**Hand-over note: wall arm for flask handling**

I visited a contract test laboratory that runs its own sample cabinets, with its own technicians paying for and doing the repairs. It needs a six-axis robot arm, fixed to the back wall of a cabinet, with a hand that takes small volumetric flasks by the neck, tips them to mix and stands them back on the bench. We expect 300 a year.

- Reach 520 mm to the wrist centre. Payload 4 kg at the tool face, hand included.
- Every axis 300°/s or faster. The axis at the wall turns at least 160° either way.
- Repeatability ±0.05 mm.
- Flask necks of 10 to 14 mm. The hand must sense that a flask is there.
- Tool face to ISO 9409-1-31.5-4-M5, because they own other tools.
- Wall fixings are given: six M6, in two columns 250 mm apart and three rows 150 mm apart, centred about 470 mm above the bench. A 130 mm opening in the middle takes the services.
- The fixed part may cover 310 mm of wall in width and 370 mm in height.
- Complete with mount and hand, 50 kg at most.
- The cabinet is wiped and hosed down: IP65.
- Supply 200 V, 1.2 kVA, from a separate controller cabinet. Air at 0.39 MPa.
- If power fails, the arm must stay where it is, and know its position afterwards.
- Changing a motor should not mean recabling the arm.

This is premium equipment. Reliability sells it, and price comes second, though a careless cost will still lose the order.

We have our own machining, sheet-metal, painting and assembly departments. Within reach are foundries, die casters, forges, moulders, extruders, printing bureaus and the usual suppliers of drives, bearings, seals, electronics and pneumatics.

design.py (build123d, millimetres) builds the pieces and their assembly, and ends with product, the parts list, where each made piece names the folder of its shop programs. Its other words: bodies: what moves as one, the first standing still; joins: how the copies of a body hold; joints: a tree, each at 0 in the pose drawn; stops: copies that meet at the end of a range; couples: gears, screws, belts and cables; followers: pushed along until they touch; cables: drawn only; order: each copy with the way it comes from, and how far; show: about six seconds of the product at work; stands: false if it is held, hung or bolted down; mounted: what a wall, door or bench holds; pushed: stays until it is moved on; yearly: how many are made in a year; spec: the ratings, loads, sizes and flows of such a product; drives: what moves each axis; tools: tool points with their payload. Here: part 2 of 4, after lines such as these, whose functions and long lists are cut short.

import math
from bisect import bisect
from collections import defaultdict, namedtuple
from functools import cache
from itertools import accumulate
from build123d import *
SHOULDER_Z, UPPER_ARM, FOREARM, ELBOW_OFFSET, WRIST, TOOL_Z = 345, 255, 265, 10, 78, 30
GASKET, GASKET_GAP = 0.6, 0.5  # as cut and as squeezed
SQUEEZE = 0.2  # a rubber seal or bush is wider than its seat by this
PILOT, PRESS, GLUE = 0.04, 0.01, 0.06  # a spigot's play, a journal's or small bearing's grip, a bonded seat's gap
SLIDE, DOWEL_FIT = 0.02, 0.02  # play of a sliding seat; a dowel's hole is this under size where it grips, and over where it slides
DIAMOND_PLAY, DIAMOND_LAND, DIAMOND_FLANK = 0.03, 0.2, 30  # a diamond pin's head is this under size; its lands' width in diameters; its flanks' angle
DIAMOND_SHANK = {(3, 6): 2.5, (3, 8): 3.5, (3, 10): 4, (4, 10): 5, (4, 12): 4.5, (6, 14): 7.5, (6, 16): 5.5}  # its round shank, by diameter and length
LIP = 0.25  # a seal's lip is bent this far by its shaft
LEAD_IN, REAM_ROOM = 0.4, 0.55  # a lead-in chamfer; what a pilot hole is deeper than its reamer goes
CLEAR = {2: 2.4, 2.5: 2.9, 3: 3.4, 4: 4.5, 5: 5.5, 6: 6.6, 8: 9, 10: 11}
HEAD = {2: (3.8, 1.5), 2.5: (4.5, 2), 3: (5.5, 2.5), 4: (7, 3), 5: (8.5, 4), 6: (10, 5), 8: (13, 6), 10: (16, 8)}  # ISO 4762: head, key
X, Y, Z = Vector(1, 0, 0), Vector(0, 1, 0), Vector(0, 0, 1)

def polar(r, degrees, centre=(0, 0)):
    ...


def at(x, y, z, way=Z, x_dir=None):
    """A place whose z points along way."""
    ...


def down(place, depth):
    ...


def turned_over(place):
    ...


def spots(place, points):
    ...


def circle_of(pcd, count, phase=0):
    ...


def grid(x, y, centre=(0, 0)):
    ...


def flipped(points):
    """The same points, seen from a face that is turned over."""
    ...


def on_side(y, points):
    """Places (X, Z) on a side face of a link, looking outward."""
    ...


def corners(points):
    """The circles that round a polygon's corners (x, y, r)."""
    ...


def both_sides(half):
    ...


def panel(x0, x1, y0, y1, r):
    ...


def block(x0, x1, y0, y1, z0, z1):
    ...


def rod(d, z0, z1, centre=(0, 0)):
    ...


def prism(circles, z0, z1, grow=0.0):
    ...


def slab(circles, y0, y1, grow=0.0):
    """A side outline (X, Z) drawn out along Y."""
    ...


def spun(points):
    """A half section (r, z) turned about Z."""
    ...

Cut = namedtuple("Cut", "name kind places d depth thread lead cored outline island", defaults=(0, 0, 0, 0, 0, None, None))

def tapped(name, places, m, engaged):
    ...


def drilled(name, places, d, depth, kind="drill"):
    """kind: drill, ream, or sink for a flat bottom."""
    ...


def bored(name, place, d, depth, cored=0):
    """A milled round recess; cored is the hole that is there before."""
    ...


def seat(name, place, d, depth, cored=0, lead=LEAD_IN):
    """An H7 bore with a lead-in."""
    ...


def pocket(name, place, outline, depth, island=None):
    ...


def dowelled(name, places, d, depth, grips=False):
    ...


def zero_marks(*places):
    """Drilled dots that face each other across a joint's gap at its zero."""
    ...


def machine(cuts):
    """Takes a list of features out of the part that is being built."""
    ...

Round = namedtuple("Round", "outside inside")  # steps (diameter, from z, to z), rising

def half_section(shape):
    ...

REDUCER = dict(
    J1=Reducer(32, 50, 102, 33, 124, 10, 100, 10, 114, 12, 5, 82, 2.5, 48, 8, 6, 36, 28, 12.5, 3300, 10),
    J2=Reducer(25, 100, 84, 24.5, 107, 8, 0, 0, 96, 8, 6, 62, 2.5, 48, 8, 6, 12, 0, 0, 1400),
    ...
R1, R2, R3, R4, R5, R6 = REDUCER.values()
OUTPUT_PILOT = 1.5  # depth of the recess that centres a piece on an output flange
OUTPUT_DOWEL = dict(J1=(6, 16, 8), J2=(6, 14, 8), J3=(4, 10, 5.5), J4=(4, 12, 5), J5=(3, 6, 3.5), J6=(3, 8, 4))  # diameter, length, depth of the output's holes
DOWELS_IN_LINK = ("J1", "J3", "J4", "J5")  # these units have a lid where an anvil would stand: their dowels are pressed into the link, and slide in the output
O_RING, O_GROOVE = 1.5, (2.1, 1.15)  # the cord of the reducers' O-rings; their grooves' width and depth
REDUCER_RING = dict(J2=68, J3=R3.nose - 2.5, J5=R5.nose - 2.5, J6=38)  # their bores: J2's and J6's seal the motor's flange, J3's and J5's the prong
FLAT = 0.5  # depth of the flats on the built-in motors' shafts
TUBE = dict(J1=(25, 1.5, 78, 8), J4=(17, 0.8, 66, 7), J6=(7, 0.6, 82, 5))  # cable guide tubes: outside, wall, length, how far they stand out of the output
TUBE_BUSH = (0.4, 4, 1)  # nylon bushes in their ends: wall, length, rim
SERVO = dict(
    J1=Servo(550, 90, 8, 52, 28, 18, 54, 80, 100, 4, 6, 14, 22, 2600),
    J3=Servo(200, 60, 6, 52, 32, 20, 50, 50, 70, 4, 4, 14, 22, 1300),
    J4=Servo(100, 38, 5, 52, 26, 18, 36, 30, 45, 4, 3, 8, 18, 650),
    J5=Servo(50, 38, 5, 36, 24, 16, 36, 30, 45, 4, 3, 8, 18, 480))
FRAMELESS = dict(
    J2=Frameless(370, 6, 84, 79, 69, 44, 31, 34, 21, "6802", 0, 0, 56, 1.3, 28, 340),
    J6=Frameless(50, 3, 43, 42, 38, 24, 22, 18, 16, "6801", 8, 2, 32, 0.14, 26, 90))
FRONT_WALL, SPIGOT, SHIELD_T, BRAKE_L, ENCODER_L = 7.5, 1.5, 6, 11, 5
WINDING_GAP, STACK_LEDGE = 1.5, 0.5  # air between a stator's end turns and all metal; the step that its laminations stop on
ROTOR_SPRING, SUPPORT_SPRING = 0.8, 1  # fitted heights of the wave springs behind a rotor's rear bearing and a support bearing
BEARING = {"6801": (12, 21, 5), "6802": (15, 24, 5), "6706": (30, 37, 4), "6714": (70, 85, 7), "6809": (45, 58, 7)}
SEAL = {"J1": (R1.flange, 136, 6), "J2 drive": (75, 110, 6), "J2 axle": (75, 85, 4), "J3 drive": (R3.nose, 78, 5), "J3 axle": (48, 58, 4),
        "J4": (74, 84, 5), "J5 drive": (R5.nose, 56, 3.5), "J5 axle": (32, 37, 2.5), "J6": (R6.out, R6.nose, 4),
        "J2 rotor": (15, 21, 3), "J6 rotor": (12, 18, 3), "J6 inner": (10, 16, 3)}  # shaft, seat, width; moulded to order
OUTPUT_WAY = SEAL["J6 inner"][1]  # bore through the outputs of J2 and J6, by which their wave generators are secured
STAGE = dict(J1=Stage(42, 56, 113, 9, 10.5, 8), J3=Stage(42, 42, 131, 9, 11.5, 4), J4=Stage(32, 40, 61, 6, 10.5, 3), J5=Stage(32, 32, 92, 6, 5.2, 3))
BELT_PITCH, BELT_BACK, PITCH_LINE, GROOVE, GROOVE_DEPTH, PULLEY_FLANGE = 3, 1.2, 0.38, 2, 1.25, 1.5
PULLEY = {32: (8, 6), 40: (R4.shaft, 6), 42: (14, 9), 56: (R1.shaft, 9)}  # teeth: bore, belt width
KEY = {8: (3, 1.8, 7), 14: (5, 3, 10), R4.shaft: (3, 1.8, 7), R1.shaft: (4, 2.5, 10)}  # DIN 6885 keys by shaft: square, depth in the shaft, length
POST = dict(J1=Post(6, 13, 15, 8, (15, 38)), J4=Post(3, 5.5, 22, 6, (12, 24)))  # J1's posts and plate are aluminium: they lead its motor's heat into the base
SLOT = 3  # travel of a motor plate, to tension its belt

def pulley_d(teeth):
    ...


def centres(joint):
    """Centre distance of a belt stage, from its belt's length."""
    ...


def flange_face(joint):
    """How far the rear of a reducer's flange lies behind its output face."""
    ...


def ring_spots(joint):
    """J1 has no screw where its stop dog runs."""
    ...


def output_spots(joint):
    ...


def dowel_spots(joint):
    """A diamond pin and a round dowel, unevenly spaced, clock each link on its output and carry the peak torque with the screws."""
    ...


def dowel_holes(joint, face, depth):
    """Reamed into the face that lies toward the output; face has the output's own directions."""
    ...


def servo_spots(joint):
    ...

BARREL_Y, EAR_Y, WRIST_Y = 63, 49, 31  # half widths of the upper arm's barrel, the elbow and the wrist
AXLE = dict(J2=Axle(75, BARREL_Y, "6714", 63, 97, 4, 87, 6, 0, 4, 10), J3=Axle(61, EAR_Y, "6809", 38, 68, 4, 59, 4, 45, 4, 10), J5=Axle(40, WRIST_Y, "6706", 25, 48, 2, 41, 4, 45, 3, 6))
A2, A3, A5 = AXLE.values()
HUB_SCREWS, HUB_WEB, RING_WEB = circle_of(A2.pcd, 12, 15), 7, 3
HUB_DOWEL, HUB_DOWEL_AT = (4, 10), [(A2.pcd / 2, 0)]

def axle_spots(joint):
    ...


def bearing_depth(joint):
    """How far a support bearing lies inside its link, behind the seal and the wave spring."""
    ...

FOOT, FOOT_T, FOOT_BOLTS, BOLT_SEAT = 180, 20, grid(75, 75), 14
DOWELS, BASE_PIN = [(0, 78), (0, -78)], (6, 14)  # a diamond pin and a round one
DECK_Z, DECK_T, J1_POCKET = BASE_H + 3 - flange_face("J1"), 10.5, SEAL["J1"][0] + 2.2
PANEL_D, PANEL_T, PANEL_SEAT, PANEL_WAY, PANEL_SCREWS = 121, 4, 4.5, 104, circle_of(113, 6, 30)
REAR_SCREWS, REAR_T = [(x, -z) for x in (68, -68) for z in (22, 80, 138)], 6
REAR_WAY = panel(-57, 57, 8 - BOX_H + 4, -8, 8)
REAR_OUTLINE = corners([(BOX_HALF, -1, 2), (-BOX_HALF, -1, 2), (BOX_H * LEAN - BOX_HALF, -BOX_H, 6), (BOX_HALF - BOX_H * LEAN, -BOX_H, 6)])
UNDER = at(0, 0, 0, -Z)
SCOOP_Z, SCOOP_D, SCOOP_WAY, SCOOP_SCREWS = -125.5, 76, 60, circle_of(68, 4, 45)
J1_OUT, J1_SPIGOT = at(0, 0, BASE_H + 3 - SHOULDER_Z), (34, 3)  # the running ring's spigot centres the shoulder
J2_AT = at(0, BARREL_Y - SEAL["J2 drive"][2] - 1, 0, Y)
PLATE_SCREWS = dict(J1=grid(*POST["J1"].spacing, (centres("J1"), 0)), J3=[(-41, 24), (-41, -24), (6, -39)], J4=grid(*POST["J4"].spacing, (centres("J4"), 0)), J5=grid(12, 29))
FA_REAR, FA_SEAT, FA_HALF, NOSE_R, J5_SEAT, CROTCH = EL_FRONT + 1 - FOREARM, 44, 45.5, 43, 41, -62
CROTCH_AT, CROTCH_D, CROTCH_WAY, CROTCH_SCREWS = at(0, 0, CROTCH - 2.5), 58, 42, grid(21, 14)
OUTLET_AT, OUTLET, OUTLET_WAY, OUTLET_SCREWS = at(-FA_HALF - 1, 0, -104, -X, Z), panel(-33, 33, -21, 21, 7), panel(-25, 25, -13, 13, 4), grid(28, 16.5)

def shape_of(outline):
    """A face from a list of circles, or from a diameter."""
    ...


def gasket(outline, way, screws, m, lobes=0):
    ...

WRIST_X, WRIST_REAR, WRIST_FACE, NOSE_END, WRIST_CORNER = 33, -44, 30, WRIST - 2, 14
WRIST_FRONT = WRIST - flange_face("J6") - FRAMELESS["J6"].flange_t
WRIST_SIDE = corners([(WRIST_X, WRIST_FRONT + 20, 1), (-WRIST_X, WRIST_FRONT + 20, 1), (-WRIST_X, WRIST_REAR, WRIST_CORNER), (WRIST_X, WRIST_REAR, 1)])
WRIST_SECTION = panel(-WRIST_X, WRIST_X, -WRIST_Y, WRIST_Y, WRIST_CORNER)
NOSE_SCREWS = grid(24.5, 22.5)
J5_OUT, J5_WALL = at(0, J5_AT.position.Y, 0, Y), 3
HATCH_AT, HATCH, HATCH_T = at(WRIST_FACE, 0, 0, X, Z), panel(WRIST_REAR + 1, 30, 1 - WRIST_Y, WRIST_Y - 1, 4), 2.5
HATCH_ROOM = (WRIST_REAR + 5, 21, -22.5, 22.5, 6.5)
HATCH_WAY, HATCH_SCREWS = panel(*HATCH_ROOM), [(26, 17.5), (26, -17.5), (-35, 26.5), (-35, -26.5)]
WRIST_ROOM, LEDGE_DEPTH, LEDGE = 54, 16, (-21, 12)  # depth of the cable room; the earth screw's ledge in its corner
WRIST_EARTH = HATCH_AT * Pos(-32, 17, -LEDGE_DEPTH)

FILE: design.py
WRIST_CUTS = [
    seat("J5 seal seat", at(0, -WRIST_Y, 0, -Y), *SEAL["J5 drive"][1:]),
    bored("room for the J5 reducer", at(0, SEAL["J5 drive"][2] - WRIST_Y, 0, -Y), R5.nose + 2, 1),
    seat("J5 output pilot", turned_over(down(J5_OUT, 1)), R5.out, 1, lead=0.3),
    drilled("J5 output screws", spots(turned_over(J5_OUT), output_spots("J5")), CLEAR[R5.out_m], J5_WALL + 1),
    dowel_holes("J5", J5_OUT, J5_WALL + 1),
    bored("bearing shoulder", at(0, WRIST_Y, 0, Y), 34.6, 10),
    seat("bearing and seal seat", at(0, WRIST_Y, 0, Y), SEAL["J5 axle"][1] - PRESS, bearing_depth("J5") + BEARING[A5.bearing][2], 34.6),
    pocket("hatch seat", down(HATCH_AT, WRIST_FACE - WRIST_X), panel(WRIST_REAR - 10, 30.5, -42, 42, 8), WRIST_X - WRIST_FACE),
    pocket("cable room", HATCH_AT, HATCH_WAY, LEDGE_DEPTH),
    pocket("room for the J6 motor", down(HATCH_AT, LEDGE_DEPTH), panel(LEDGE[0], *HATCH_ROOM[1:]), WRIST_ROOM - LEDGE_DEPTH),
    pocket("room for the cable loop", down(HATCH_AT, LEDGE_DEPTH), panel(HATCH_ROOM[0], LEDGE[0] + 14, HATCH_ROOM[2], LEDGE[1], HATCH_ROOM[4]), WRIST_ROOM - LEDGE_DEPTH),
    tapped("earth screw", [WRIST_EARTH], 3, 5),
    tapped("hatch screws", spots(HATCH_AT, HATCH_SCREWS), 3, 5),
    pocket("rounded corners", at(0, 0, WRIST_FRONT), panel(-46, 46, -44, 44, 14), WRIST_FRONT - 34, WRIST_SECTION),
    seat("J6 motor pilot", at(0, 0, WRIST_FRONT), FRAMELESS["J6"].pilot, WRIST_FRONT - 12),
    tapped("J6 reducer screws", spots(at(0, 0, WRIST_FRONT), ring_spots("J6")), R6.m, 4),
    tapped("nose screws", spots(at(0, 0, WRIST_FRONT), NOSE_SCREWS), 3, 6)]
NOSE_L, NOSE_GRIP = NOSE_END - WRIST_FRONT, 14
NOSE_CUTS = [
    bored("room for the reducer's flange", UNDER, R6.flange + 1, NOSE_L - 8),
    seat("J6 seal seat", at(0, 0, NOSE_L), R6.nose, 9),
    drilled("screw holes", spots(UNDER, NOSE_SCREWS), CLEAR[3], NOSE_GRIP + 1),
    drilled("screw pockets", spots(at(0, 0, NOSE_L), NOSE_SCREWS), 6.2, NOSE_L - NOSE_GRIP, "sink")]
WRIST_MARKS, NOSE_MARKS = zero_marks(at(0, WRIST_Y, NOSE_R + 4, Y)), zero_marks(at(WRIST_X, 0, NOSE_L - 3, X))


def make_wrist():
    with BuildPart() as wrist:
        add(slab(WRIST_SIDE, -WRIST_Y, WRIST_Y))
        split(bisect_by=Plane.XY.offset(WRIST_FRONT), keep=Keep.BOTTOM)
        machine(WRIST_CUTS + WRIST_MARKS)
    return wrist.part


def make_wrist_nose():
    with BuildPart() as nose:
        add(prism(WRIST_SECTION, 0, NOSE_L))
        machine(NOSE_CUTS + NOSE_MARKS)
    return nose.part


# Wired flange: z = 0 on the J6 output face; its two wings lie along y and carry the tool connectors.
FLANGE_D, FLANGE_BACK, FLANGE_FACE, FLANGE_WEB = 66, -1.2, TOOL_Z - 3, 5
WING_X, WING_Y, WING_SHELF, WING_KNEE, WING_TIP = 13, 60, 6, 40, 18
WING_ROOT = math.sqrt((FLANGE_D / 2 + 6) ** 2 - (WING_X + 6) ** 2)
FLANGE_PLAN = [(0, 0, FLANGE_D / 2), (WING_X + 6, WING_ROOT + 0.1, -6), (WING_X - 3, WING_Y - 3, 3), (3 - WING_X, WING_Y - 3, 3), (-WING_X - 6, WING_ROOT + 0.1, -6)]
FLANGE_PLAN += [(-x, -y, r) for x, y, r in FLANGE_PLAN]
TOOL_D, TOOL_T, TOOL_SCREWS = 60, 10, circle_of(50, 4, 45)
ISO_9409, TOOL_RECESS, TOOL_PIN, TOOL_PIN_AT = circle_of(31.5, 4, 45), 20, (5, 10), [(31.5 / 2, 0)]  # ISO 9409-1-31.5-4-M5
FLANGE_DOWEL, FLANGE_DOWEL_AT = (3, 10, 4), [(25, 0)]  # it clocks the tool flange: diameter, length, depth in the wired flange
SOCKET_AT, SOCKET_SCREWS = [Rot(0, 0, a) * at(0, 45, FLANGE_FACE) for a in (0, 180)], grid(9.5, 8, (0, -1))
SOCKET_PLATE = panel(-12.5, 12.5, -18, 14, 2)  # it laps over the tool flange, and so shuts the cable channel
FLANGE_CUTS = [
    seat("J6 output pilot", at(0, 0, FLANGE_BACK, -Z), R6.out, -FLANGE_BACK, lead=0.3),
    drilled("guide tube seat", [UNDER], TUBE["J6"][0] + GLUE, FLANGE_WEB + 1, "ream"),
    dowel_holes("J6", at(0, 0, 0), FLANGE_WEB + 1),
    drilled("J6 output screws", spots(UNDER, output_spots("J6")), CLEAR[R6.out_m], FLANGE_WEB + 1),
    seat("tool flange pilot", at(0, 0, FLANGE_FACE), TOOL_D, TOOL_T - 3),
    bored("cable room", at(0, 0, TOOL_Z - TOOL_T), 32, TOOL_Z - TOOL_T - FLANGE_WEB),
    pocket("cable channel", at(0, 0, FLANGE_FACE), panel(-6, 6, -42, 42, 4.5), 17),
    pocket("connector pockets", at(0, 0, FLANGE_FACE), panel(-6, 6, -54, 54, 3.2), 9),
    tapped("tool flange screws", spots(at(0, 0, TOOL_Z - TOOL_T), TOOL_SCREWS), 3, 6.5),
    dowelled("tool flange dowel", spots(at(0, 0, TOOL_Z - TOOL_T), FLANGE_DOWEL_AT), FLANGE_DOWEL[0], FLANGE_DOWEL[2], True),
    tapped("connector screws", [p for place in SOCKET_AT for p in spots(place, SOCKET_SCREWS)], 2.5, 4.5)]
FLANGE_MARKS = zero_marks(at(FLANGE_D / 2, 0, 2, X))
TOOL_FLANGE = Round([(TOOL_D - PILOT, 0, TOOL_T - 3), (40 - 0.02, TOOL_T - 3, TOOL_T)], [])
TOOL_CUTS = [
    seat("tool recess", at(0, 0, TOOL_T), TOOL_RECESS, 6),
    tapped("tool screws", spots(at(0, 0, TOOL_T), ISO_9409), 5, 5),
    drilled("tool pin", spots(at(0, 0, TOOL_T), TOOL_PIN_AT), TOOL_PIN[0], 7, "ream"),
    dowelled("dowel", spots(at(0, 0, TOOL_T - 3), FLANGE_DOWEL_AT), FLANGE_DOWEL[0], TOOL_T - 2),
    drilled("screw holes", spots(at(0, 0, TOOL_T - 3), TOOL_SCREWS), CLEAR[3], TOOL_T - 2),
    drilled("screw pockets", spots(at(0, 0, TOOL_T - 3), TOOL_SCREWS), 6.2, 3.5, "sink")]


def make_wired_flange():
    with BuildPart() as flange:
        add(prism(FLANGE_PLAN, WING_SHELF, FLANGE_FACE))
        add(rod(FLANGE_D, FLANGE_BACK, WING_SHELF))
        with BuildSketch(Plane.YZ):
            Polygon((WING_KNEE, WING_SHELF), (WING_Y, WING_SHELF), (WING_Y, WING_TIP), align=None)
            mirror(about=Plane.YZ)
        extrude(amount=WING_X + 7, both=True, mode=Mode.SUBTRACT)
        machine(FLANGE_CUTS + FLANGE_MARKS)
    return flange.part


def make_socket_gasket():
    return gasket(SOCKET_PLATE, panel(-5.8, 5.8, -7.8, 7.8, 2.8), SOCKET_SCREWS, 2.5)


def turned_piece(shape, cuts=()):
    with BuildPart() as piece:
        revolve(half_section(shape), Axis.Z)
        machine(cuts)
    return piece.part


def make_tool_flange():
    return turned_piece(TOOL_FLANGE, TOOL_CUTS)


# ---------------------------------------------------------------- Hub, axles, running rings and guide tubes
def axle_shape(joint):
    """The bearing's inner ring floats on the journal, against a wave spring: only the reducer's own bearing locates the link."""
    a, (land, _, seal_w) = AXLE[joint], SEAL[joint + " axle"]
    journal, _, width = BEARING[a.bearing]
    shoulder = a.link_y - a.seat_y - seal_w
    end = shoulder - SUPPORT_SPRING - width
    return Round([(journal - SLIDE, end, shoulder), (land - PILOT, shoulder, 0), (a.flange, 0, a.flange_t)], [(a.bore, end, a.flange_t)])


def axle_cuts(joint):
    return [drilled("screw holes", spots(at(0, 0, AXLE[joint].flange_t), axle_spots(joint)), CLEAR[AXLE[joint].m], AXLE[joint].flange_t + 1)]


def make_j2_axle():
    return turned_piece(axle_shape("J2"), axle_cuts("J2"))


def make_j3_axle():
    return turned_piece(axle_shape("J3"), axle_cuts("J3"))


def make_j5_axle():
    return turned_piece(axle_shape("J5"), axle_cuts("J5"))


HUB_FACE = J2_AT.position.Y - A2.seat_y
HUB = Round([(SEAL["J2 drive"][0] - PILOT, HUB_FACE - OUTPUT_PILOT, 0), (A2.flange, 0, A2.flange_t)],
            [(R2.out, HUB_FACE - OUTPUT_PILOT, HUB_FACE), (24, HUB_FACE, HUB_FACE + HUB_WEB), (R2.out_pcd + 12, HUB_FACE + HUB_WEB, A2.flange_t)])
HUB_CUTS = [drilled("prong screws", spots(at(0, 0, A2.flange_t), HUB_SCREWS), CLEAR[A2.m], A2.flange_t + 1),
            drilled("output screws", spots(at(0, 0, HUB_FACE + HUB_WEB), output_spots("J2")), CLEAR[R2.out_m], HUB_WEB + 1),
            dowelled("prong dowel", spots(at(0, 0, A2.flange_t), HUB_DOWEL_AT), HUB_DOWEL[0], A2.flange_t + 1),
            dowelled("output dowels", spots(at(0, 0, HUB_FACE + HUB_WEB), dowel_spots("J2")), OUTPUT_DOWEL["J2"][0], HUB_WEB + 1)]


def make_j2_hub():
    return turned_piece(HUB, HUB_CUTS)


# J1's travelling stop. A pin under the running ring pushes a loose dog along the gap of the stop ring, until the dog meets a pad, 3 degrees past either limit.
# The dog runs between the reducer's nose and the wall of its pocket.
RING_SKIRT = dict(J1=10, J4=6)
STOP_R, STOP_OVERRUN, STOP_PIN, STOP_DOG, STOP_PAD, STOP_RING_H, STOP_SINK = (R1.nose + J1_POCKET) / 4, 3, (6, 16), (12, 22), (10, 3, 15), 16, 5.5
DOG_SWING = STOP_OVERRUN + 2 * math.degrees(math.asin((STOP_PIN[0] + STOP_DOG[0]) / 4 / STOP_R))
STOP_GAP = polar(STOP_R, DOG_SWING)[1] + STOP_DOG[0] / 2 + STOP_PAD[1]  # half the gap's width
STOP_RING = Round([(J1_POCKET - 0.7, 0, STOP_RING_H)], [(R1.nose + 0.4, 0, STOP_RING_H)])  # z = 0 on the reducer's flange
STOP_RING_CUTS = [drilled("screw holes", spots(at(0, 0, STOP_RING_H), ring_spots("J1")), CLEAR[R1.m], STOP_RING_H + 1),
                  drilled("screw pockets", spots(at(0, 0, STOP_RING_H), ring_spots("J1")), HEAD[R1.m][0] + 0.5, STOP_SINK, "sink"),
                  pocket("gap for the dog", at(0, 0, STOP_RING_H), panel(STOP_R - 16, STOP_R + 12, -STOP_GAP, STOP_GAP, 5), STOP_RING_H + 0.5)]


def make_j1_stop_ring():
    return turned_piece(STOP_RING, STOP_RING_CUTS)


def ring_shape(joint):
    """The stainless ring that a joint's seal runs on: z = 0 on the output face."""
    r, skirt = REDUCER[joint], RING_SKIRT[joint]
    outside = [(SEAL[joint][0] - PILOT, -skirt, RING_WEB)] + [(J1_SPIGOT[0] - PILOT, RING_WEB, RING_WEB + J1_SPIGOT[1])] * (joint == "J1")
    return Round(outside, [(r.nose + 2, -skirt, -OUTPUT_PILOT), (r.out, -OUTPUT_PILOT, 0), (TUBE[joint][0] + 1, 0, outside[-1][2])])


def ring_cuts(joint):
    top, stop = at(0, 0, RING_WEB), dowelled("stop pin", [at(-STOP_R, 0, -RING_SKIRT["J1"], -Z)], STOP_PIN[0], RING_SKIRT["J1"], True)
    return [drilled("output screws", spots(top, output_spots(joint)), CLEAR[REDUCER[joint].out_m], RING_WEB + 1),
            dowelled("output dowels", spots(top, dowel_spots(joint)), OUTPUT_DOWEL[joint][0], RING_WEB + 1)] + [stop] * (joint == "J1")


def make_j1_running_ring():
    return turned_piece(ring_shape("J1"), ring_cuts("J1"))


def make_j4_running_ring():
    return turned_piece(ring_shape("J4"), ring_cuts("J4"))


def guide_tube(joint):
    d, wall, length, proud = TUBE[joint]
    with BuildPart() as tube:
        with BuildSketch(Plane.XY.offset(proud)):
            Circle(d / 2)
            Circle(d / 2 - wall, mode=Mode.SUBTRACT)
        extrude(amount=-length)
    return tube.part


def make_j1_guide_tube():
    return guide_tube("J1")


def make_j4_guide_tube():
    return guide_tube("J4")


def make_j6_guide_tube():
    return guide_tube("J6")


# ---------------------------------------------------------------- Pulleys: z = 0 on the back of the flange
# A key carries each pulley's torque; a set screw on the key holds it along the shaft.
SET_SCREW_L, KEY_ROOM = 3, 0.2


def pulley_length(teeth):
    return PULLEY_FLANGE + PULLEY[teeth][1] + 1


def pulley_shape(teeth):
    return Round([(round(pulley_d(teeth) + 4), 0, PULLEY_FLANGE), (pulley_d(teeth), PULLEY_FLANGE, pulley_length(teeth))], [(PULLEY[teeth][0], 0, pulley_length(teeth))])


def groove_radius(teeth):
    return (pulley_d(teeth) + GROOVE) / 2 - GROOVE_DEPTH


def key_top(bore):
    """How far a key's back lies from the axis."""
    return bore / 2 - KEY[bore][1] + KEY[bore][0]


def set_screw_at(teeth, r):
    return at(r, 0, (PULLEY_FLANGE + pulley_length(teeth)) / 2, X)


def pulley_cuts(teeth):
    return [tapped("set screw", [set_screw_at(teeth, pulley_d(teeth) / 2)], 3, (pulley_d(teeth) - PULLEY[teeth][0]) / 2)]


def pulley(teeth):
    with BuildPart() as piece:
        revolve(half_section(pulley_shape(teeth)), Axis.Z)
        with BuildSketch(Plane.XY.offset(PULLEY_FLANGE)):
            with PolarLocations(groove_radius(teeth) + GROOVE / 2, teeth):
                SlotCenterToCenter(GROOVE, GROOVE)
        extrude(amount=pulley_length(teeth), mode=Mode.SUBTRACT)
        bore = PULLEY[teeth][0]
        with BuildSketch():
            Rectangle(key_top(bore) + KEY_ROOM, KEY[bore][0], align=(Align.MIN, Align.CENTER))
        extrude(amount=pulley_length(teeth), mode=Mode.SUBTRACT)
        machine(pulley_cuts(teeth))
    return piece.part


def make_pulley_32():
    return pulley(32)


def make_pulley_40():
    return pulley(40)


def make_pulley_42():
    return pulley(42)


def make_pulley_56():
    return pulley(56)


# ---------------------------------------------------------------- Built-in motors of J2 and J6
SHIELD_SCREWS, SHIELD_PRESS, BRAKE_M, LEAD_BUSH = circle_of(74, 4, 45), 0.08, 2, 5
CAM_Z, CAM_WASHER, SNAP_RING, SHAFT_NOSE = 2, (5.3, 15, 1.2), (9.5, 12, 0.7), 7  # the wave generator's shoulder; J2's end washer and J6's retaining ring (bore, outside, thickness); J6's seal land


def stations(joint):
    """Along the motor: the stator's front, the housing's end, the shield's back, the brake's back."""
    front = -FRONT_WALL - WINDING_GAP
    end = front - FRAMELESS[joint].stator_l - WINDING_GAP - 1
    return front, end, end - SHIELD_T, end - SHIELD_T - BRAKE_L


def stack(joint):
    """Where the stator's laminations and the magnets begin and end; the end turns stand out at both ends."""
    m = FRAMELESS[joint]
    middle = stations(joint)[0] - m.stator_l / 2
    return middle - m.rotor_l / 2, middle + m.rotor_l / 2


SHIELD_EARTH = at(0, 31.6, stations("J2")[2], -Z)


def brake_spots(joint):
    return circle_of(FRAMELESS[joint].brake - 5, 3, 60)


def encoder_spots(joint):
    return circle_of(FRAMELESS[joint].encoder - 5, 2, 90 * (joint == "J6"))


def lead_way(joint):
    return polar(FRAMELESS[joint].stator / 2 - 3.5, 0)


def housing_shape(joint):
    m, r, end, iron = FRAMELESS[joint], REDUCER[joint], stations(joint)[1], stack(joint)[1]
    (_, outside, width), (_, seal_d, seal_w) = BEARING[m.bearing], SEAL[joint + " rotor"]
    return Round([(m.body, end - m.lap, -m.flange_t - 3), (m.pilot - PILOT, -m.flange_t - 3, -m.flange_t), (r.flange, -m.flange_t, 0), (r.out + 0.6 - PILOT, 0, SPIGOT)],
                 [(m.stator + GLUE, end - m.lap, iron), (m.stator - 2 * STACK_LEDGE, iron, -FRONT_WALL), (outside + SLIDE / 2, -FRONT_WALL, width - FRONT_WALL),
                  (seal_d - 1.5, width - FRONT_WALL, SPIGOT - seal_w), (seal_d, SPIGOT - seal_w, SPIGOT)])


def housing_cuts(joint):
    cuts = [drilled("reducer screws", spots(at(0, 0, 0), ring_spots(joint)), CLEAR[REDUCER[joint].m], FRAMELESS[joint].flange_t + 1)]
    return cuts + [tapped("shield screws", spots(at(0, 0, stations(joint)[1], -Z), SHIELD_SCREWS), 2.5, 5)] * (joint == "J2")


def shield_shape(joint):
    """J2's shield is screwed on; J6's is pressed in. The rear bearing slides in it, against a wave spring."""
    m, (_, end, back, _) = FRAMELESS[joint], stations(joint)
    _, outside, width = BEARING[m.bearing]
    spigot, floor = m.stator + GLUE + (-PILOT if joint == "J2" else SHIELD_PRESS), end + 1 - width - ROTOR_SPRING
    return Round([(m.body, back, end - m.lap), (spigot, end - m.lap, end + 1)], [(outside - 4, back, floor), (outside + SLIDE / 2, floor, end + 1)])


def shield_cuts(joint):
    back = at(0, 0, stations(joint)[2], -Z)
    cuts = [tapped("brake screws", spots(back, brake_spots(joint)), BRAKE_M, SHIELD_T + 1), drilled("motor lead", spots(back, [lead_way(joint)]), LEAD_BUSH, SHIELD_T + 2)]
    return cuts + [drilled("shield screws", spots(back, SHIELD_SCREWS), CLEAR[2.5], SHIELD_T + 0.2), tapped("earth screw", [SHIELD_EARTH], 3, SHIELD_T + 1)] * (joint == "J2")


def shaft_shape(joint):
    """Magnets, bearings and wave generator each stop on a shoulder. J2's ends short of the hub, which its end screw clamps; J6's runs on, for its retaining ring and inner seal."""
    m, r, (_, end, _, brake), (z0, z1) = FRAMELESS[joint], REDUCER[joint], stations(joint), stack(joint)
    journal, _, width = BEARING[m.bearing]
    collar, rear, hub = journal + 2.5, end + 1 - width, CAM_Z + cam_width(joint)
    outside = [(r.shaft - SLIDE, brake - 2.5, rear - 0.5), (journal + PRESS, rear - 0.5, end + 1), (collar, end + 1, z0), (m.rotor_bore - GLUE, z0, z1), (m.rotor_bore + 1.5, z1, z1 + 1.5),
               (collar, z1 + 1.5, -FRONT_WALL), (journal + PRESS, -FRONT_WALL, CAM_Z), (r.shaft - SLIDE, CAM_Z, hub - 0.3 * (joint == "J2"))]
    outside += [(SEAL["J6 inner"][0] - PILOT, hub, hub + SHAFT_NOSE)] * (joint == "J6")
    return Round(outside, [(m.hollow, outside[0][1], outside[-1][2])] if m.hollow else [])


def cam_width(joint):
    return round(0.17 * REDUCER[joint].out)


def shaft_cuts(joint):
    steps, top = shaft_shape(joint).outside, at(REDUCER[joint].shaft / 2, 0, 0, X, Z)
    return [pocket("flat for the wave generator", top, panel(CAM_Z, CAM_Z + cam_width(joint) + 6, -10, 10, 4), FLAT),
            pocket("flat for the brake disc", top, panel(steps[0][1] - 6, stations(joint)[2] - 0.5, -10, 10, 4), FLAT)]


END_SCREW = [tapped("end screw", [at(0, 0, shaft_shape("J2").outside[-1][2])], 5, 11)]
SNAP_GROOVE = (SNAP_RING[0], CAM_Z + cam_width("J6"), CAM_Z + cam_width("J6") + SNAP_RING[2] + 0.1)


def make_j2_motor_housing():
    return turned_piece(housing_shape("J2"), housing_cuts("J2"))


def make_j6_motor_housing():
    return turned_piece(housing_shape("J6"), housing_cuts("J6"))


def make_j2_end_shield():
    return turned_piece(shield_shape("J2"), shield_cuts("J2"))


def make_j6_end_shield():
    return turned_piece(shield_shape("J6"), shield_cuts("J6"))


def make_j2_rotor_shaft():
    return turned_piece(shaft_shape("J2"), shaft_cuts("J2") + END_SCREW)


def make_j6_rotor_shaft():
    d, z0, z1 = SNAP_GROOVE
    return turned_piece(shaft_shape("J6"), shaft_cuts("J6") + [Cut("ring groove", "groove", [at(0, 0, z1)], R6.shaft + 1, z1 - z0, cored=d)])


# ---------------------------------------------------------------- Plates
def plate_blank(outline, thickness, holes=(), windows=()):
    """holes: (points, diameter); windows: outlines."""
    with BuildPart() as plate:
        with BuildSketch():
            add(shape_of(outline))
            for points, d in holes:
                with Locations(*points):
                    Circle(d / 2, mode=Mode.SUBTRACT)
            for window in windows:
                add(shape_of(window), mode=Mode.SUBTRACT)
        extrude(amount=thickness)
    return plate.part


def finished(blank, cuts):
    with BuildPart() as piece:
        add(blank)
        machine(cuts)
    return piece.part


def forked(joint, back, half, mouth, root):
    """A plate that reaches round the guide tube with two prongs: it comes off without the harness, and leaves the driven pulley in reach."""
    c, frame, r = centres(joint), POST[joint].spacing[0] + 2 * POST[joint].m + 1, STAGE[joint].plate_t / 2
    waist = [(c - frame, half, 10)] * (half > back)
    return corners(both_sides([(c - root, mouth, 10), (c + frame, mouth, r), (c + frame, half, r), *waist, (-back, back, 4)]))


# Slotted motor plates, in the motor's own frame
PLATE_OUTLINE = dict(
    J1=forked("J1", 47, 47, 30, 34),
    J3=[(24, 24, 6), (-43, 24, 6), (-43, -24, 6), (6, -39, 7.5), (24, -24, 6)],
    J4=forked("J4", 20.5, 28, 19, 16),
    J5=panel(-21, 21, -34, 34, 4))
PLATE_M = dict(J1=POST["J1"].m, J3=4, J4=POST["J4"].m, J5=3)


def motor_plate_blank(joint):
    slots = [[(x + SLOT / 2, y, CLEAR[PLATE_M[joint]] / 2), (x - SLOT / 2, y, CLEAR[PLATE_M[joint]] / 2)] for x, y in PLATE_SCREWS[joint]]
    return plate_blank(PLATE_OUTLINE[joint], STAGE[joint].plate_t, [([(0, 0)], SERVO[joint].pilot - 1)], slots)


def motor_plate_cuts(joint):
    motor, t = SERVO[joint], STAGE[joint].plate_t
    return [seat("motor pilot", UNDER, motor.pilot, t + 0.5, motor.pilot - 1), tapped("motor screws", spots(UNDER, flipped(servo_spots(joint))), motor.m, t + 0.5)]


def make_j1_motor_plate():
    return finished(motor_plate_blank("J1"), motor_plate_cuts("J1"))


def make_j3_motor_plate():
    return finished(motor_plate_blank("J3"), motor_plate_cuts("J3"))


def make_j4_motor_plate():
    return finished(motor_plate_blank("J4"), motor_plate_cuts("J4"))


def make_j5_motor_plate():
    return finished(motor_plate_blank("J5"), motor_plate_cuts("J5"))


# Connector panel, z = 0 on its inner face, and the encoder board on it
PANEL_AT = down(UNDER, PANEL_SEAT - GASKET_GAP)
MAIN_PLUG, MAIN_PLUG_D, MAIN_SCREWS = (24, 0), 32, grid(14.5, 14.5, (24, 0))
AIR_INLET, EXHAUST, EARTH = (16, 36), (0, 43), (2, -40)
UNION_M, UNION_END, COLLET_DEPTH = 10, (-20, 12), 12  # the air inlet's thread, its two ends, and how far a tube goes into each
PILLAR, PILLAR_AT, PILLAR_SCREWS, PILLAR_CLIP = (20, 8, 74), (21, -24), [(6, 0), (-6, 0)], 68  # it carries the harness clip of the base
PILLAR_CUTS = [tapped("panel screws", spots(UNDER, PILLAR_SCREWS), 3, 6), tapped("harness clip", [at(0, -PILLAR[1] / 2, PILLAR_CLIP, -Y)], 3, PILLAR[1] + 0.5)]
PILLAR_HOLES = [(PILLAR_AT[0] + x, PILLAR_AT[1] + y) for x, y in PILLAR_SCREWS]
BOARD, BOARD_CORNER, BOARD_T, BOARD_CENTRE, BOARD_SCREWS, BOARD_POST = (36, 62), 2, 1.6, (-19, 0), grid(14, 27), (3, 5.5, 14)
BOARD_POSTS = grid(*BOARD_SCREWS[0], BOARD_CENTRE)
BOARD_PLUGS = dict(zip(("J1", "J2", "J3", "J4", "J5", "J6", "controller", "battery"), [(x, y) for y in (17, 7.5, -2, -11.5) for x in (-8.5, 8.5)]))

PANEL_CUTS = [tapped("connector screws", spots(at(0, 0, PANEL_T), MAIN_SCREWS), 3, PANEL_T + 0.5), tapped("earth screw", spots(at(0, 0, PANEL_T), [EARTH]), 4, PANEL_T + 0.5),
              tapped("exhaust", spots(at(0, 0, PANEL_T), [EXHAUST]), 5, PANEL_T + 0.5)]


def connector_panel_blank():
    return plate_blank(PANEL_D, PANEL_T, [(PANEL_SCREWS, CLEAR[4]), ([MAIN_PLUG], MAIN_PLUG_D + 0.4), (BOARD_POSTS + PILLAR_HOLES, CLEAR[3]), ([AIR_INLET], UNION_M + 0.4)])


def make_connector_panel():
    return finished(connector_panel_blank(), PANEL_CUTS)


def make_harness_pillar():
    with BuildPart() as pillar:
        with BuildSketch():
            Rectangle(*PILLAR[:2])
        extrude(amount=PILLAR[2])
        machine(PILLAR_CUTS)
    return pillar.part


def make_panel_gasket():
    return gasket(PANEL_D, PANEL_WAY + 1, PANEL_SCREWS, 4)


def make_encoder_board():
    return plate_blank(panel(-BOARD[0] / 2, BOARD[0] / 2, -BOARD[1] / 2, BOARD[1] / 2, BOARD_CORNER), BOARD_T, [(BOARD_SCREWS, 3.2)])


BATTERY, BATTERY_AT, BATTERY_SCREWS = (50, 58, 17), (0, -60), [(0, -94), (0, -26)]
REAR_CUTS = [tapped("battery holder screws", spots(UNDER, flipped(BATTERY_SCREWS)), 3, 3)]


def rear_plate_blank():
    return plate_blank(REAR_OUTLINE, REAR_T, [(REAR_SCREWS, CLEAR[5])])


def make_rear_plate():
    return finished(rear_plate_blank(), REAR_CUTS)


def make_rear_gasket():
    return gasket(REAR_OUTLINE, REAR_WAY, REAR_SCREWS, 5)


def make_scoop_cover():
    return plate_blank(SCOOP_D, 3, [(SCOOP_SCREWS, CLEAR[3])])


def make_scoop_gasket():
    return gasket(SCOOP_D, SCOOP_WAY, SCOOP_SCREWS, 3)


def make_crotch_cover():
    return plate_blank(CROTCH_D, 2, [(CROTCH_SCREWS, CLEAR[3])])


def make_crotch_gasket():
    return gasket(CROTCH_D, CROTCH_WAY, CROTCH_SCREWS, 3)


def make_wrist_hatch():
    return plate_blank(HATCH, HATCH_T, [(HATCH_SCREWS, CLEAR[3])])


def make_hatch_gasket():
    return gasket(HATCH, HATCH_WAY, HATCH_SCREWS, 3)


OUTLET_T, USER_SOCKET, AIR_OUTLETS, VALVE_SCREWS = 2, (15, 0), grid(5, 6, (-13, 0)), [(-1, 8), (-1, -8)]
OUTLET_HOLES = [(OUTLET_SCREWS + VALVE_SCREWS, CLEAR[3]), ([USER_SOCKET], 14.5), (AIR_OUTLETS, 7.5)]


def make_outlet_plate():
    return plate_blank(OUTLET, OUTLET_T, OUTLET_HOLES)


def make_outlet_gasket():
    """A full sheet: it seals the plate to the forearm, and the valve block to the plate."""
    return plate_blank(OUTLET, GASKET, OUTLET_HOLES)


# Mounting plate and the wall panel behind it: z = 0 on their backs
MOUNT, MOUNT_T, MOUNT_SCREWS = 190, 15, grid(80, 40)
WALL_PANEL, WALL_SCREWS = (320, 272), [(x, y) for x in (-150, 0, 150) for y in (125, -125)]
WALL_PANEL_T = 8  # it carries the arm's whole moment out to the wall screws
MOUNT_CUTS = [
    tapped("foot bolts", spots(at(0, 0, MOUNT_T), FOOT_BOLTS), 10, MOUNT_T + 1),
    dowelled("locating pins", spots(at(0, 0, MOUNT_T), DOWELS), 6, 8, True),
    tapped("wall screws", spots(UNDER, MOUNT_SCREWS), 8, MOUNT_T + 1)]
SUNK_HEAD, SUNK_BY = 2.24 * 8, 0.3  # ISO 10642 M8; the heads lie under the face that meets the wall
WALL_PANEL_CUTS = [Cut("mounting plate screws", "drill", spots(UNDER, MOUNT_SCREWS), CLEAR[8], WALL_PANEL_T + 1, lead=(SUNK_HEAD - CLEAR[8]) / 2 + SUNK_BY)]


def mounting_plate_blank():
    return plate_blank(panel(-MOUNT / 2, MOUNT / 2, -MOUNT / 2, MOUNT / 2, 4), MOUNT_T, [([(0, 0)], PANEL_D + 2)])


def make_mounting_plate():
    return finished(mounting_plate_blank(), MOUNT_CUTS)


def wall_panel_blank():
    outline = panel(-WALL_PANEL[0] / 2, WALL_PANEL[0] / 2, -WALL_PANEL[1] / 2, WALL_PANEL[1] / 2, 4)
    return plate_blank(outline, WALL_PANEL_T, [(WALL_SCREWS, CLEAR[6]), ([(0, 0)], PANEL_D + 5)])


def make_wall_panel():
    return finished(wall_panel_blank(), WALL_PANEL_CUTS)


# ---------------------------------------------------------------- Hand: z = 0 on the tool face, x toward the flask
BRACKET_T, BRACKET_Y, BRACKET_BACK, BRACKET_TOP, BRACKET_FOOT, BRACKET_H = 5, 24, -37, 23, 64, 58
ARM_X, ARM_Y, ARM_T, ARM_SCREWS = (19, 148), 17, 6, grid(9, 9, (44, 0))
GRIPPER_X, GRIPPER_Y, GRIPPER_H, GRIPPER_SCREWS = (81, 140), 24, 34, grid(8, 9, (122, 0))
GRIPPER_PORTS, PORT_L = [(5, 70), (-5, 84)], 9  # (y, z) of the push-in fittings on its back
GRIP_Z, JAW_END, JAW_Y, JAW_W = BRACKET_H + ARM_T + GRIPPER_H / 2, 151, 8.5, 10
STROKE, CLOSING = 8, 2  # each jaw's travel from the 11 mm neck: outward, to a mouth of 20, and inward, to necks of 8.5
HAND_DOWEL, ARM_DOWELS, GRIPPER_DOWELS = (3, 10), [(26, 0), (59, 0)], [(100, 0), (132, 0)]  # each pair is a diamond pin and a round one
BOSS_SHANK = 10
CENTRING_BOSS = Round([(TOOL_RECESS - PILOT, -4, 0), (BOSS_SHANK + 3 * PRESS, 0, BRACKET_T)], [])  # for the ISO 9409 recess
FLASK_X, FLASK_NECK, FLASK_BULB, FLASK_TOP, FLASK_H = 184, 11, 36, 34, 123  # its stopper stands in front of the sensor's lens
FINGER_T, FINGER_H, FINGER_END, FINGER_Y = 4, 36, 200, (3.5, 7.5, 19)
VEE_T, VEE_HALF, VEE_SCREWS = 4, FINGER_END - FLASK_X, [(FLASK_X + x, 13.5) for x in (11, -11)]
SENSOR_X, SENSOR_Y, SENSOR_Z, SENSOR_SCREWS = (16, 59), 19, (14, BRACKET_H - BRACKET_T), [(44, 9), (44, -9)]
HOOD_T, HOOD_X, HOOD_Z, HOOD_SCREWS = 1.5, (14, 65), (BRACKET_T + 1, BRACKET_H - BRACKET_T - 1), [(20, 42), (30, 42)]
HOOD_WINDOW, HOOD_FRONT_SCREWS = panel(-7, 7, 33, 42, 1.5), [(7.5, 26), (-7.5, 26)]
AMPLIFIER, AMPLIFIER_SCREWS = (-22, 12, 31), [(-4, -18), (4, -18)]
AMPLIFIER_HOLE = 4
DRIVER_WAY = 9  # holes in the bracket's foot, in line with the tool screws
BRACKET_CUTS = [  # made after bending
    drilled("centring boss", [UNDER], BOSS_SHANK, BRACKET_T + 1, "ream"),
    dowelled("tool pin", spots(UNDER, TOOL_PIN_AT), TOOL_PIN[0], BRACKET_T + 1, True),
    dowelled("arm dowels", spots(at(0, 0, BRACKET_H), ARM_DOWELS), HAND_DOWEL[0], BRACKET_T + 1, True),
    tapped("arm screws", spots(at(0, 0, BRACKET_H), ARM_SCREWS), 4, BRACKET_T + 0.5)]
ARM_CUTS = [dowelled("bracket dowels", spots(at(0, 0, ARM_T), ARM_DOWELS), HAND_DOWEL[0], ARM_T + 1),
            dowelled("gripper dowels", spots(at(0, 0, ARM_T), GRIPPER_DOWELS), HAND_DOWEL[0], ARM_T + 1, True)]


def make_hand_bracket():
    t, r = BRACKET_T, BRACKET_T
    with BuildPart() as bracket:
        with BuildSketch(Plane.XZ) as side:
            Polygon((BRACKET_TOP, 0), (BRACKET_TOP, t), (BRACKET_BACK + t, t), (BRACKET_BACK + t, BRACKET_H - t), (BRACKET_FOOT, BRACKET_H - t), (BRACKET_FOOT, BRACKET_H), (BRACKET_BACK, BRACKET_H), (BRACKET_BACK, 0), align=None)
            fillet(side.vertices().group_by(Axis.X)[1], r)
            fillet(side.vertices().group_by(Axis.X)[0], r + t)
        extrude(amount=BRACKET_Y, both=True)
        machine([drilled("tool screws", spots(UNDER, ISO_9409), CLEAR[5], t + 1)])
        foot = at(0, 0, BRACKET_H)
        machine([drilled("driver holes", spots(foot, ISO_9409), DRIVER_WAY, t + 1), drilled("sensor and amplifier screws", spots(foot, SENSOR_SCREWS + AMPLIFIER_SCREWS), AMPLIFIER_HOLE, t + 1), *BRACKET_CUTS])
    return bracket.part


def make_centring_boss():
    return turned_piece(CENTRING_BOSS)


def hand_arm_blank():
    """The heads of the sensor's own screws lie in two of its holes."""
    return plate_blank(panel(*ARM_X, -ARM_Y, ARM_Y, 2), ARM_T, [(ARM_SCREWS + GRIPPER_SCREWS, CLEAR[4]), (SENSOR_SCREWS, HEAD[3][0] + 1)])


def make_hand_arm():
    return finished(hand_arm_blank(), ARM_CUTS)


def make_sensor_hood():
    t, y = HOOD_T, SENSOR_Y
    with BuildPart() as hood:
        with BuildSketch(Plane.XY.offset(HOOD_Z[0])) as plan:
            Polygon((HOOD_X[0], -y - t), (HOOD_X[1], -y - t), (HOOD_X[1], y + t), (HOOD_X[0], y + t), (HOOD_X[0], y), (HOOD_X[1] - t, y), (HOOD_X[1] - t, -y), (HOOD_X[0], -y), align=None)
            fillet(plan.vertices().group_by(Axis.X)[1], t)
            fillet(plan.vertices().group_by(Axis.X)[-1], 2 * t)
        extrude(amount=HOOD_Z[1] - HOOD_Z[0])
        front = at(HOOD_X[1], 0, 0, X)
        machine([pocket("window", front, HOOD_WINDOW, t + 1), drilled("front screws", spots(front, HOOD_FRONT_SCREWS), CLEAR[3], t + 1)])
        machine([drilled("screws", on_side(s * (y + t), HOOD_SCREWS), CLEAR[3], t + 1) for s in (1, -1)])
    return hood.part


# A finger carries two vee plates, which hold the flask's neck; z = 0 at its middle, so that one piece serves both jaws.
VEE = FLASK_NECK / math.sqrt(2)
FINGER_PLAN = corners([(FINGER_END, FINGER_Y[1], 1), (FINGER_END, FINGER_Y[2], 3), (JAW_END, FINGER_Y[2], 0.5), (JAW_END, FINGER_Y[0], 0.5), (JAW_END + 8, FINGER_Y[0], 2), (JAW_END + 16, FINGER_Y[1], 6)])
VEE_PLAN = corners([(FLASK_X + x, y, r) for x, y, r in [(VEE_HALF, CLOSING + 4, 1), (VEE_HALF, FINGER_Y[2], 3), (-VEE_HALF, FINGER_Y[2], 3), (-VEE_HALF, CLOSING + 4, 1),
                                                        (6 - VEE_HALF, CLOSING, 2), (CLOSING - VEE, CLOSING, 0.5), (0, VEE, 3.2), (VEE - CLOSING, CLOSING, 0.5), (VEE_HALF - 6, CLOSING, 2)]])
FINGER_SCREWS = [at(JAW_END + FINGER_T, JAW_Y, z, X) for z in (5, -5)]
VEE_SEATS = [at(0, 0, FINGER_H / 2), at(2 * FLASK_X, 0, -FINGER_H / 2, -Z, -X)]
FINGER_CUTS = [pocket("gap between the arms", at(0, FINGER_Y[2], 0, Y), panel(JAW_END + FINGER_T, FINGER_END + 12, FINGER_T - FINGER_H / 2, FINGER_H / 2 - FINGER_T, 4.2), FINGER_Y[2] - FINGER_Y[0] + 0.5),
               drilled("jaw screws", [at(JAW_END, JAW_Y, z, -X) for z in (5, -5)], CLEAR[3], FINGER_T + 1),
               tapped("vee plate screws", [p for place in VEE_SEATS for p in spots(place, VEE_SCREWS)], 3, FINGER_T + 0.5)]
VEE_CUTS = [drilled("screw holes", spots(at(0, 0, VEE_T), VEE_SCREWS), CLEAR[3], VEE_T + 1)]


def make_finger():
    return finished(prism(FINGER_PLAN, -FINGER_H / 2, FINGER_H / 2), FINGER_CUTS)


def make_vee_plate():
    return finished(prism(VEE_PLAN, 0, VEE_T), VEE_CUTS)


# ---------------------------------------------------------------- Bought parts
def bought(solids, less=(), cuts=()):
    with BuildPart() as piece:
        add(solids)
        if less:
            add(less, mode=Mode.SUBTRACT)
        machine(cuts)
    return piece.part


def hexagon(key, z0, z1, centre=(0, 0)):
    return Solid.extrude(Face(Wire.make_polygon([(*polar(key / math.sqrt(3), 60 * k, centre), z0) for k in range(6)])), Z * (z1 - z0))


def annulus(inside, outside, z0, z1):
    return spun([(inside / 2, z0), (outside / 2, z0), (outside / 2, z1), (inside / 2, z1)])


def flatted(d, z0, z1):
    """A driving shaft, or the bore that fits it, with its flat toward +x."""
    return rod(d, z0, z1) - block(round(d * 2) / 4 - FLAT, d, -d, d, z0, z1)


def threaded(places, m, depth):
    return drilled("tapped holes", places, m, depth, "sink")


def shank(m, length):
    tip = min(0.12 * m, 0.6)
    return [(0, -length), (m / 2 - tip, -length), (m / 2, tip - length), (m / 2, 0)]


@cache
def make_screw(m, length):
    r, key = HEAD[m][0] / 2, HEAD[m][1]
    return bought(spun([*shank(m, length), (r, 0), (r, 0.9 * m), (0.9 * r, m), (0, m)]), hexagon(key, 0.45 * m, m))


@cache
def make_button_screw(m, length):
    r, h, key = 0.95 * m, 0.55 * m, {3: 2, 4: 2.5, 5: 3, 6: 4}[m]
    return bought(spun([*shank(m, length), (r, 0), (r, 0.15 * h), (0.91 * r, 0.4 * h), (0.7 * r, 0.75 * h), (0.41 * r, h), (0, h)]), hexagon(key, 0.4 * h, h))


def make_countersunk_screw(m, length):
    """z = 0 on top of its head."""
    return bought(spun([*shank(m, length)[:-1], (m / 2, (m - SUNK_HEAD) / 2), (SUNK_HEAD / 2, 0), (0, 0)]), hexagon(5, -3.5, 0))


def make_set_screw():
    return bought(spun([*shank(3, SET_SCREW_L), (0, 0)]), hexagon(1.5, -1.2, 0))


def make_washer():
    return bought(annulus(10.5, 20, 0, 2))


def make_ring(bore, outside, height):
    """Washers, spacers, wave springs and retaining rings."""
    return bought(annulus(bore, outside, 0, height))


def rotor_spring(joint):
    outside = BEARING[FRAMELESS[joint].bearing][1]
    return outside - 4, outside - 0.4, ROTOR_SPRING


def support_spring(joint):
    return BEARING[AXLE[joint].bearing][0] + 0.2, SEAL[joint + " axle"][0] - 0.2, SUPPORT_SPRING


def make_dowel(d, length):
    r, c = d / 2, d / 10
    return bought(spun([(0, 0), (r - c, 0), (r, c), (r, length - c), (r - c, length), (0, length)]))


def make_diamond_pin(d, length):
    """Its round shank is pressed in until it lies under the face; its head bears on two lands, toward +y and -y."""
    r, head, c, land, shank_l = d / 2, (d - DIAMOND_PLAY) / 2, d / 10, DIAMOND_LAND * d / 2, DIAMOND_SHANK[d, length]
    waist = land + math.sqrt(head ** 2 - land ** 2) * math.tan(math.radians(DIAMOND_FLANK))
    tip = waist / math.tan(math.radians(DIAMOND_FLANK))
    diamond = Solid.extrude(Face(Wire.make_polygon([(x, y, shank_l) for x, y in ((waist, 0), (0, tip), (-waist, 0), (0, -tip))])), Z * length)
    return bought(spun([(0, 0), (r - c, 0), (r, c), (r, shank_l), (head, shank_l), (head, length - c), (head - c, length), (0, length)]), rod(2 * d, shank_l, length) - diamond)


def make_key(shaft):
    """z = 0 at its middle, x outward from the shaft's axis."""
    square, _, length = KEY[shaft]
    return bought(block(key_top(shaft) - square, key_top(shaft), -square / 2, square / 2, -length / 2, length / 2))


def key_middle(joint, teeth, on_motor):
    """Along the motor's or the reducer's axis."""
    half = pulley_length(teeth) / 2
    return STAGE[joint].start - PULLEY_FLANGE + half if on_motor else half - reducer_sizes(joint)[1] - REDUCER[joint].shaft_l


def make_o_ring(bore, cord):
    return bought(Solid.make_torus((bore + cord) / 2, cord / 2))


def make_stop_pad():
    w, t, h = STOP_PAD
    return bought(block(-w / 2, w / 2, -t / 2, t / 2, 0, h))


def make_end_cap():
    return bought(spun([(0, 0), (OUTPUT_WAY / 2 + SQUEEZE, 0), (OUTPUT_WAY / 2 + SQUEEZE, -4), (OUTPUT_WAY / 2 - 1, -4), (OUTPUT_WAY / 2 - 1, -1), (0, -1)]))


def make_tube_bush(joint, wall=TUBE_BUSH[0]):
    """z = 0 on the tube's end; its mouth is rounded off for the leads."""
    (d, tube_wall, _, _), (_, length, rim) = TUBE[joint], TUBE_BUSH
    r = d / 2 - tube_wall + 2 * PRESS
    return bought(spun([(r - wall, -length), (r, -length), (r, 0), (d / 2 - 0.1, 0), (d / 2 - 0.1, rim), (r - wall + 0.5, rim), (r - wall, rim - 0.5)]))


TAIL_BUSH = 9


def make_tail_bush():
    """The far end of the J6 guide tube runs in it; z = 0 on the encoder's back."""
    return bought([rod(TAIL_BUSH + 4 * PRESS, -2, 0), rod(TAIL_BUSH + 1.5, 0, 1)], rod(TUBE["J6"][0] + 0.1, -2, 1))


def make_eyebolt():
    return bought([spun([*shank(8, 13), (4, 6.5), (7, 6.5), (5, 13), (0, 13)]), hexagon(13, 0, 6.5), Solid.make_torus(15, 3, Plane((0, 0, 27), z_dir=Y))])


def make_post(m, key, length, stud=0):
    """A hexagonal spacer from z = 0 down; its top has a stud or is tapped too."""
    holes = [at(0, 0, -length, -Z)] + [at(0, 0, 0)] * (not stud)
    return bought([hexagon(key, -length, 0)] + ([rod(m, 0, stud)] if stud else []), cuts=[threaded(holes, m, min(2.4 * m, length / 2 - 0.5))])


def make_bearing_ring(name, outer):
    bore, outside, width = BEARING[name]
    race, ball = bore + 0.32 * (outside - bore), 0.1 * (outside - bore)
    balls = Solid.make_torus(race / 2 + 0.7 * ball, ball - SLIDE * outer, Plane.XY.offset(width / 2))
    return bought([annulus(race + 0.4, outside, 0, width), balls]) if outer else bought(annulus(bore, race, 0, width), balls)


def make_seal(name):
    """z = 0 on its outer face; the lip points inward."""
    shaft, seat_d, w = SEAL[name]
    r, big, t = shaft / 2, (seat_d + SQUEEZE) / 2, min(1.2, (seat_d - shaft) / 7)
    return bought(spun([(r + 0.3, 0), (big, 0), (big, -w), (big - t, -w), (big - t, -t), (r + t + 0.3, -t), (r + t, -0.75 * w), (r - LIP, -0.75 * w), (r - LIP, -0.55 * w)]))


def make_lead_bush():
    return bought(annulus(3.6, LEAD_BUSH + SQUEEZE, 0, SHIELD_T + 1))


def make_belt(joint):
    s = STAGE[joint]
    wheels = [(0, 0, pulley_d(s.driver) / 2 + 0.02), (centres(joint), 0, pulley_d(s.driven) / 2 + 0.02)]
    return bought(prism(wheels, 0, s.width, BELT_BACK), prism(wheels, 0, s.width))


def make_clip(bundle):
    """A P-clip: z = 0 under its tab, the cables along y."""
    r = bundle / 2 + 1
    loop = Solid.make_cylinder(r, 9, Plane((r + 5, -4.5, r), z_dir=Y))
    return bought([block(-4.5, r + 5, -4.5, 4.5, 0, 1.5), loop], [Solid.make_cylinder(r - 1, 9, Plane((r + 5, -4.5, r), z_dir=Y)), rod(CLEAR[3], 0, 2)])


def reducer_sizes(joint):
    """Depth of the output ring, the unit's length, and the crossed rollers' middle and half diagonal."""
    r = REDUCER[joint]
    ring = max(2.2 * r.out_m + 2, r.proud + 5)
    return ring, flange_face(joint) + r.rear_l, -(r.proud + ring) / 2, 0.055 * r.out


def output_threads(joint):
    return threaded(spots(at(0, 0, 0), output_spots(joint)), REDUCER[joint].out_m, 2.2 * REDUCER[joint].out_m)


def post_threads(joint):
    return threaded(spots(at(0, 0, -reducer_sizes(joint)[1], -Z), grid(*POST[joint].spacing)), POST[joint].m, POST[joint].stud + 1)


def cam_span(joint):
    z = REDUCER[joint].lid + 0.5 - reducer_sizes(joint)[1]
    return z, z + cam_width(joint)


def o_ring_z(joint):
    """In the rear face of J2 and J6, round the nose of J3 and J5."""
    return O_GROOVE[1] / 2 - flange_face(joint) if joint in FRAMELESS else 4 - REDUCER[joint].nose_l


def o_ring_groove(joint):
    (w, depth), z, middle, nose = O_GROOVE, o_ring_z(joint), REDUCER_RING[joint] + O_RING, REDUCER[joint].nose
    return annulus(middle - w, middle + w, z - depth / 2, z + depth / 2) if joint in FRAMELESS else annulus(nose - 2 * depth, nose, z - w / 2, z + w / 2)


def make_circular_spline(joint):
    r, (_, length, z, h), (z0, z1) = REDUCER[joint], reducer_sizes(joint), cam_span(joint)
    room, nose, rear = r.out / 2 + 0.3, (r.nose - PILOT) / 2, flange_face(joint)
    back = [(r.flange / 2, -rear)] + ([((r.rear - PILOT) / 2, -rear), ((r.rear - PILOT) / 2, -length)] if r.rear else [])
    shut = [(r.shaft / 2 + 0.04, -length), (r.shaft / 2 + 0.04, r.lid - length), (room, r.lid - length)] if r.shaft_l else [(room, -length)]
    teeth = [(room, z0), (room - 0.26, z0), (room - 0.26, z1), (room, z1)]
    race = [(room, z - h + 0.15), (room + h - 0.15, z), (room, z + h - 0.15)]
    body = spun([(room, -r.proud), (nose - LEAD_IN, -r.proud), (nose, -r.proud - LEAD_IN), (nose, -r.nose_l), (r.flange / 2, -r.nose_l), *back, *shut, *teeth, *race])
    holes = drilled("ring screws", spots(at(0, 0, -r.nose_l), ring_spots(joint)), CLEAR[r.m], r.flange_t, "sink")
    return bought(body, o_ring_groove(joint) if joint in REDUCER_RING else (), [holes] + ([post_threads(joint)] if joint in POST else []))


def make_crossed_rollers(joint):
    r, (_, _, z, h) = REDUCER[joint].out / 2 + 0.15, reducer_sizes(joint)
    return bought(spun([(r, z - h), (r + h, z), (r, z + h), (r - h, z)]))


def make_flexspline(joint):
    r, (ring, _, z, h), z0, (dowel, _, depth) = REDUCER[joint], reducer_sizes(joint), cam_span(joint)[0], OUTPUT_DOWEL[joint]
    out, bore = (r.out - PILOT) / 2, OUTPUT_WAY / 2 if joint in FRAMELESS else (TUBE[joint][0] + GLUE) / 2 if joint in TUBE else 0
    race = [(out, z + h - 0.12), (out - h + 0.12, z), (out, z - h + 0.12)]
    ledge = [(bore - 0.5, -ring), (bore - 0.5, 1 - ring), (bore, 1 - ring)] if joint == "J6" else [(bore, -ring)]
    cup = [(out, z0), (out - 0.6, z0), (out - 0.6, -ring), *ledge]
    dowels = drilled("dowel holes", spots(at(0, 0, 0), dowel_spots(joint)), dowel + (DOWEL_FIT if joint in DOWELS_IN_LINK else -DOWEL_FIT), depth, "sink")
    return bought(spun([(bore, 0), (out - 0.3, 0), (out, -0.3), *race, *cup]), cuts=[output_threads(joint), dowels])


def make_wave_generator(joint):
    r, (z0, z1) = REDUCER[joint], cam_span(joint)
    major, end = r.out / 2 - 0.66, -reducer_sizes(joint)[1] - r.shaft_l
    cam = Solid.extrude(Face(Wire([Edge.make_ellipse(major, major - 0.8, Plane.XY.offset(z0))])), Z * (z1 - z0))
    if not r.shaft_l:
        return bought(cam, flatted(r.shaft, z0, z1))
    keyway = Pos(0, 0, key_middle(joint, STAGE[joint].driven, False)) * make_key(r.shaft)
    return bought([cam, rod(r.shaft - SLIDE, end, z0)], [keyway] + ([rod(r.hollow, end, z1)] if r.hollow else []))


def servo_body(joint, z0, z1):
    """The motor's square frame, with its corners cut back for the screws."""
    s = SERVO[joint]
    return prism(panel(-s.frame / 2, s.frame / 2, -s.frame / 2, s.frame / 2, 3), z0, z1) - [prism([(*polar(s.pcd / 2, a), HEAD[s.m][0] / 2 + 0.7), (*polar(s.pcd, a), 0.3 * s.pcd)], z0, z1) for a in range(45, 360, 90)]


def make_servo_stator(joint):
    s = SERVO[joint]
    flange = prism(panel(-s.frame / 2, s.frame / 2, -s.frame / 2, s.frame / 2, 3), -s.flange_t, 0)
    holes = [rod(CLEAR[s.m], -s.flange_t, 0, p) for p in servo_spots(joint)]
    return bought([flange, servo_body(joint, -s.stator_l, -s.flange_t), rod(s.pilot - PILOT, 0, 2.5)], holes + [rod(s.shaft + 0.06, -s.stator_l, 3), rod(0.5 * s.frame + 1, 4.9 - s.stator_l, -s.flange_t - 1.9)])


def make_servo_rotor(joint):
    s = SERVO[joint]
    keyway = Pos(0, 0, key_middle(joint, STAGE[joint].driver, True)) * make_key(s.shaft)
    return bought([rod(s.shaft - SLIDE, -s.stator_l - s.brake_l + 2, s.shaft_l), rod(0.5 * s.frame, 5 - s.stator_l, -s.flange_t - 2)], keyway)


def make_servo_brake(joint):
    s = SERVO[joint]
    return bought(servo_body(joint, -s.stator_l - s.brake_l, -s.stator_l), rod(s.shaft + 0.06, -s.stator_l - s.brake_l, -s.stator_l))
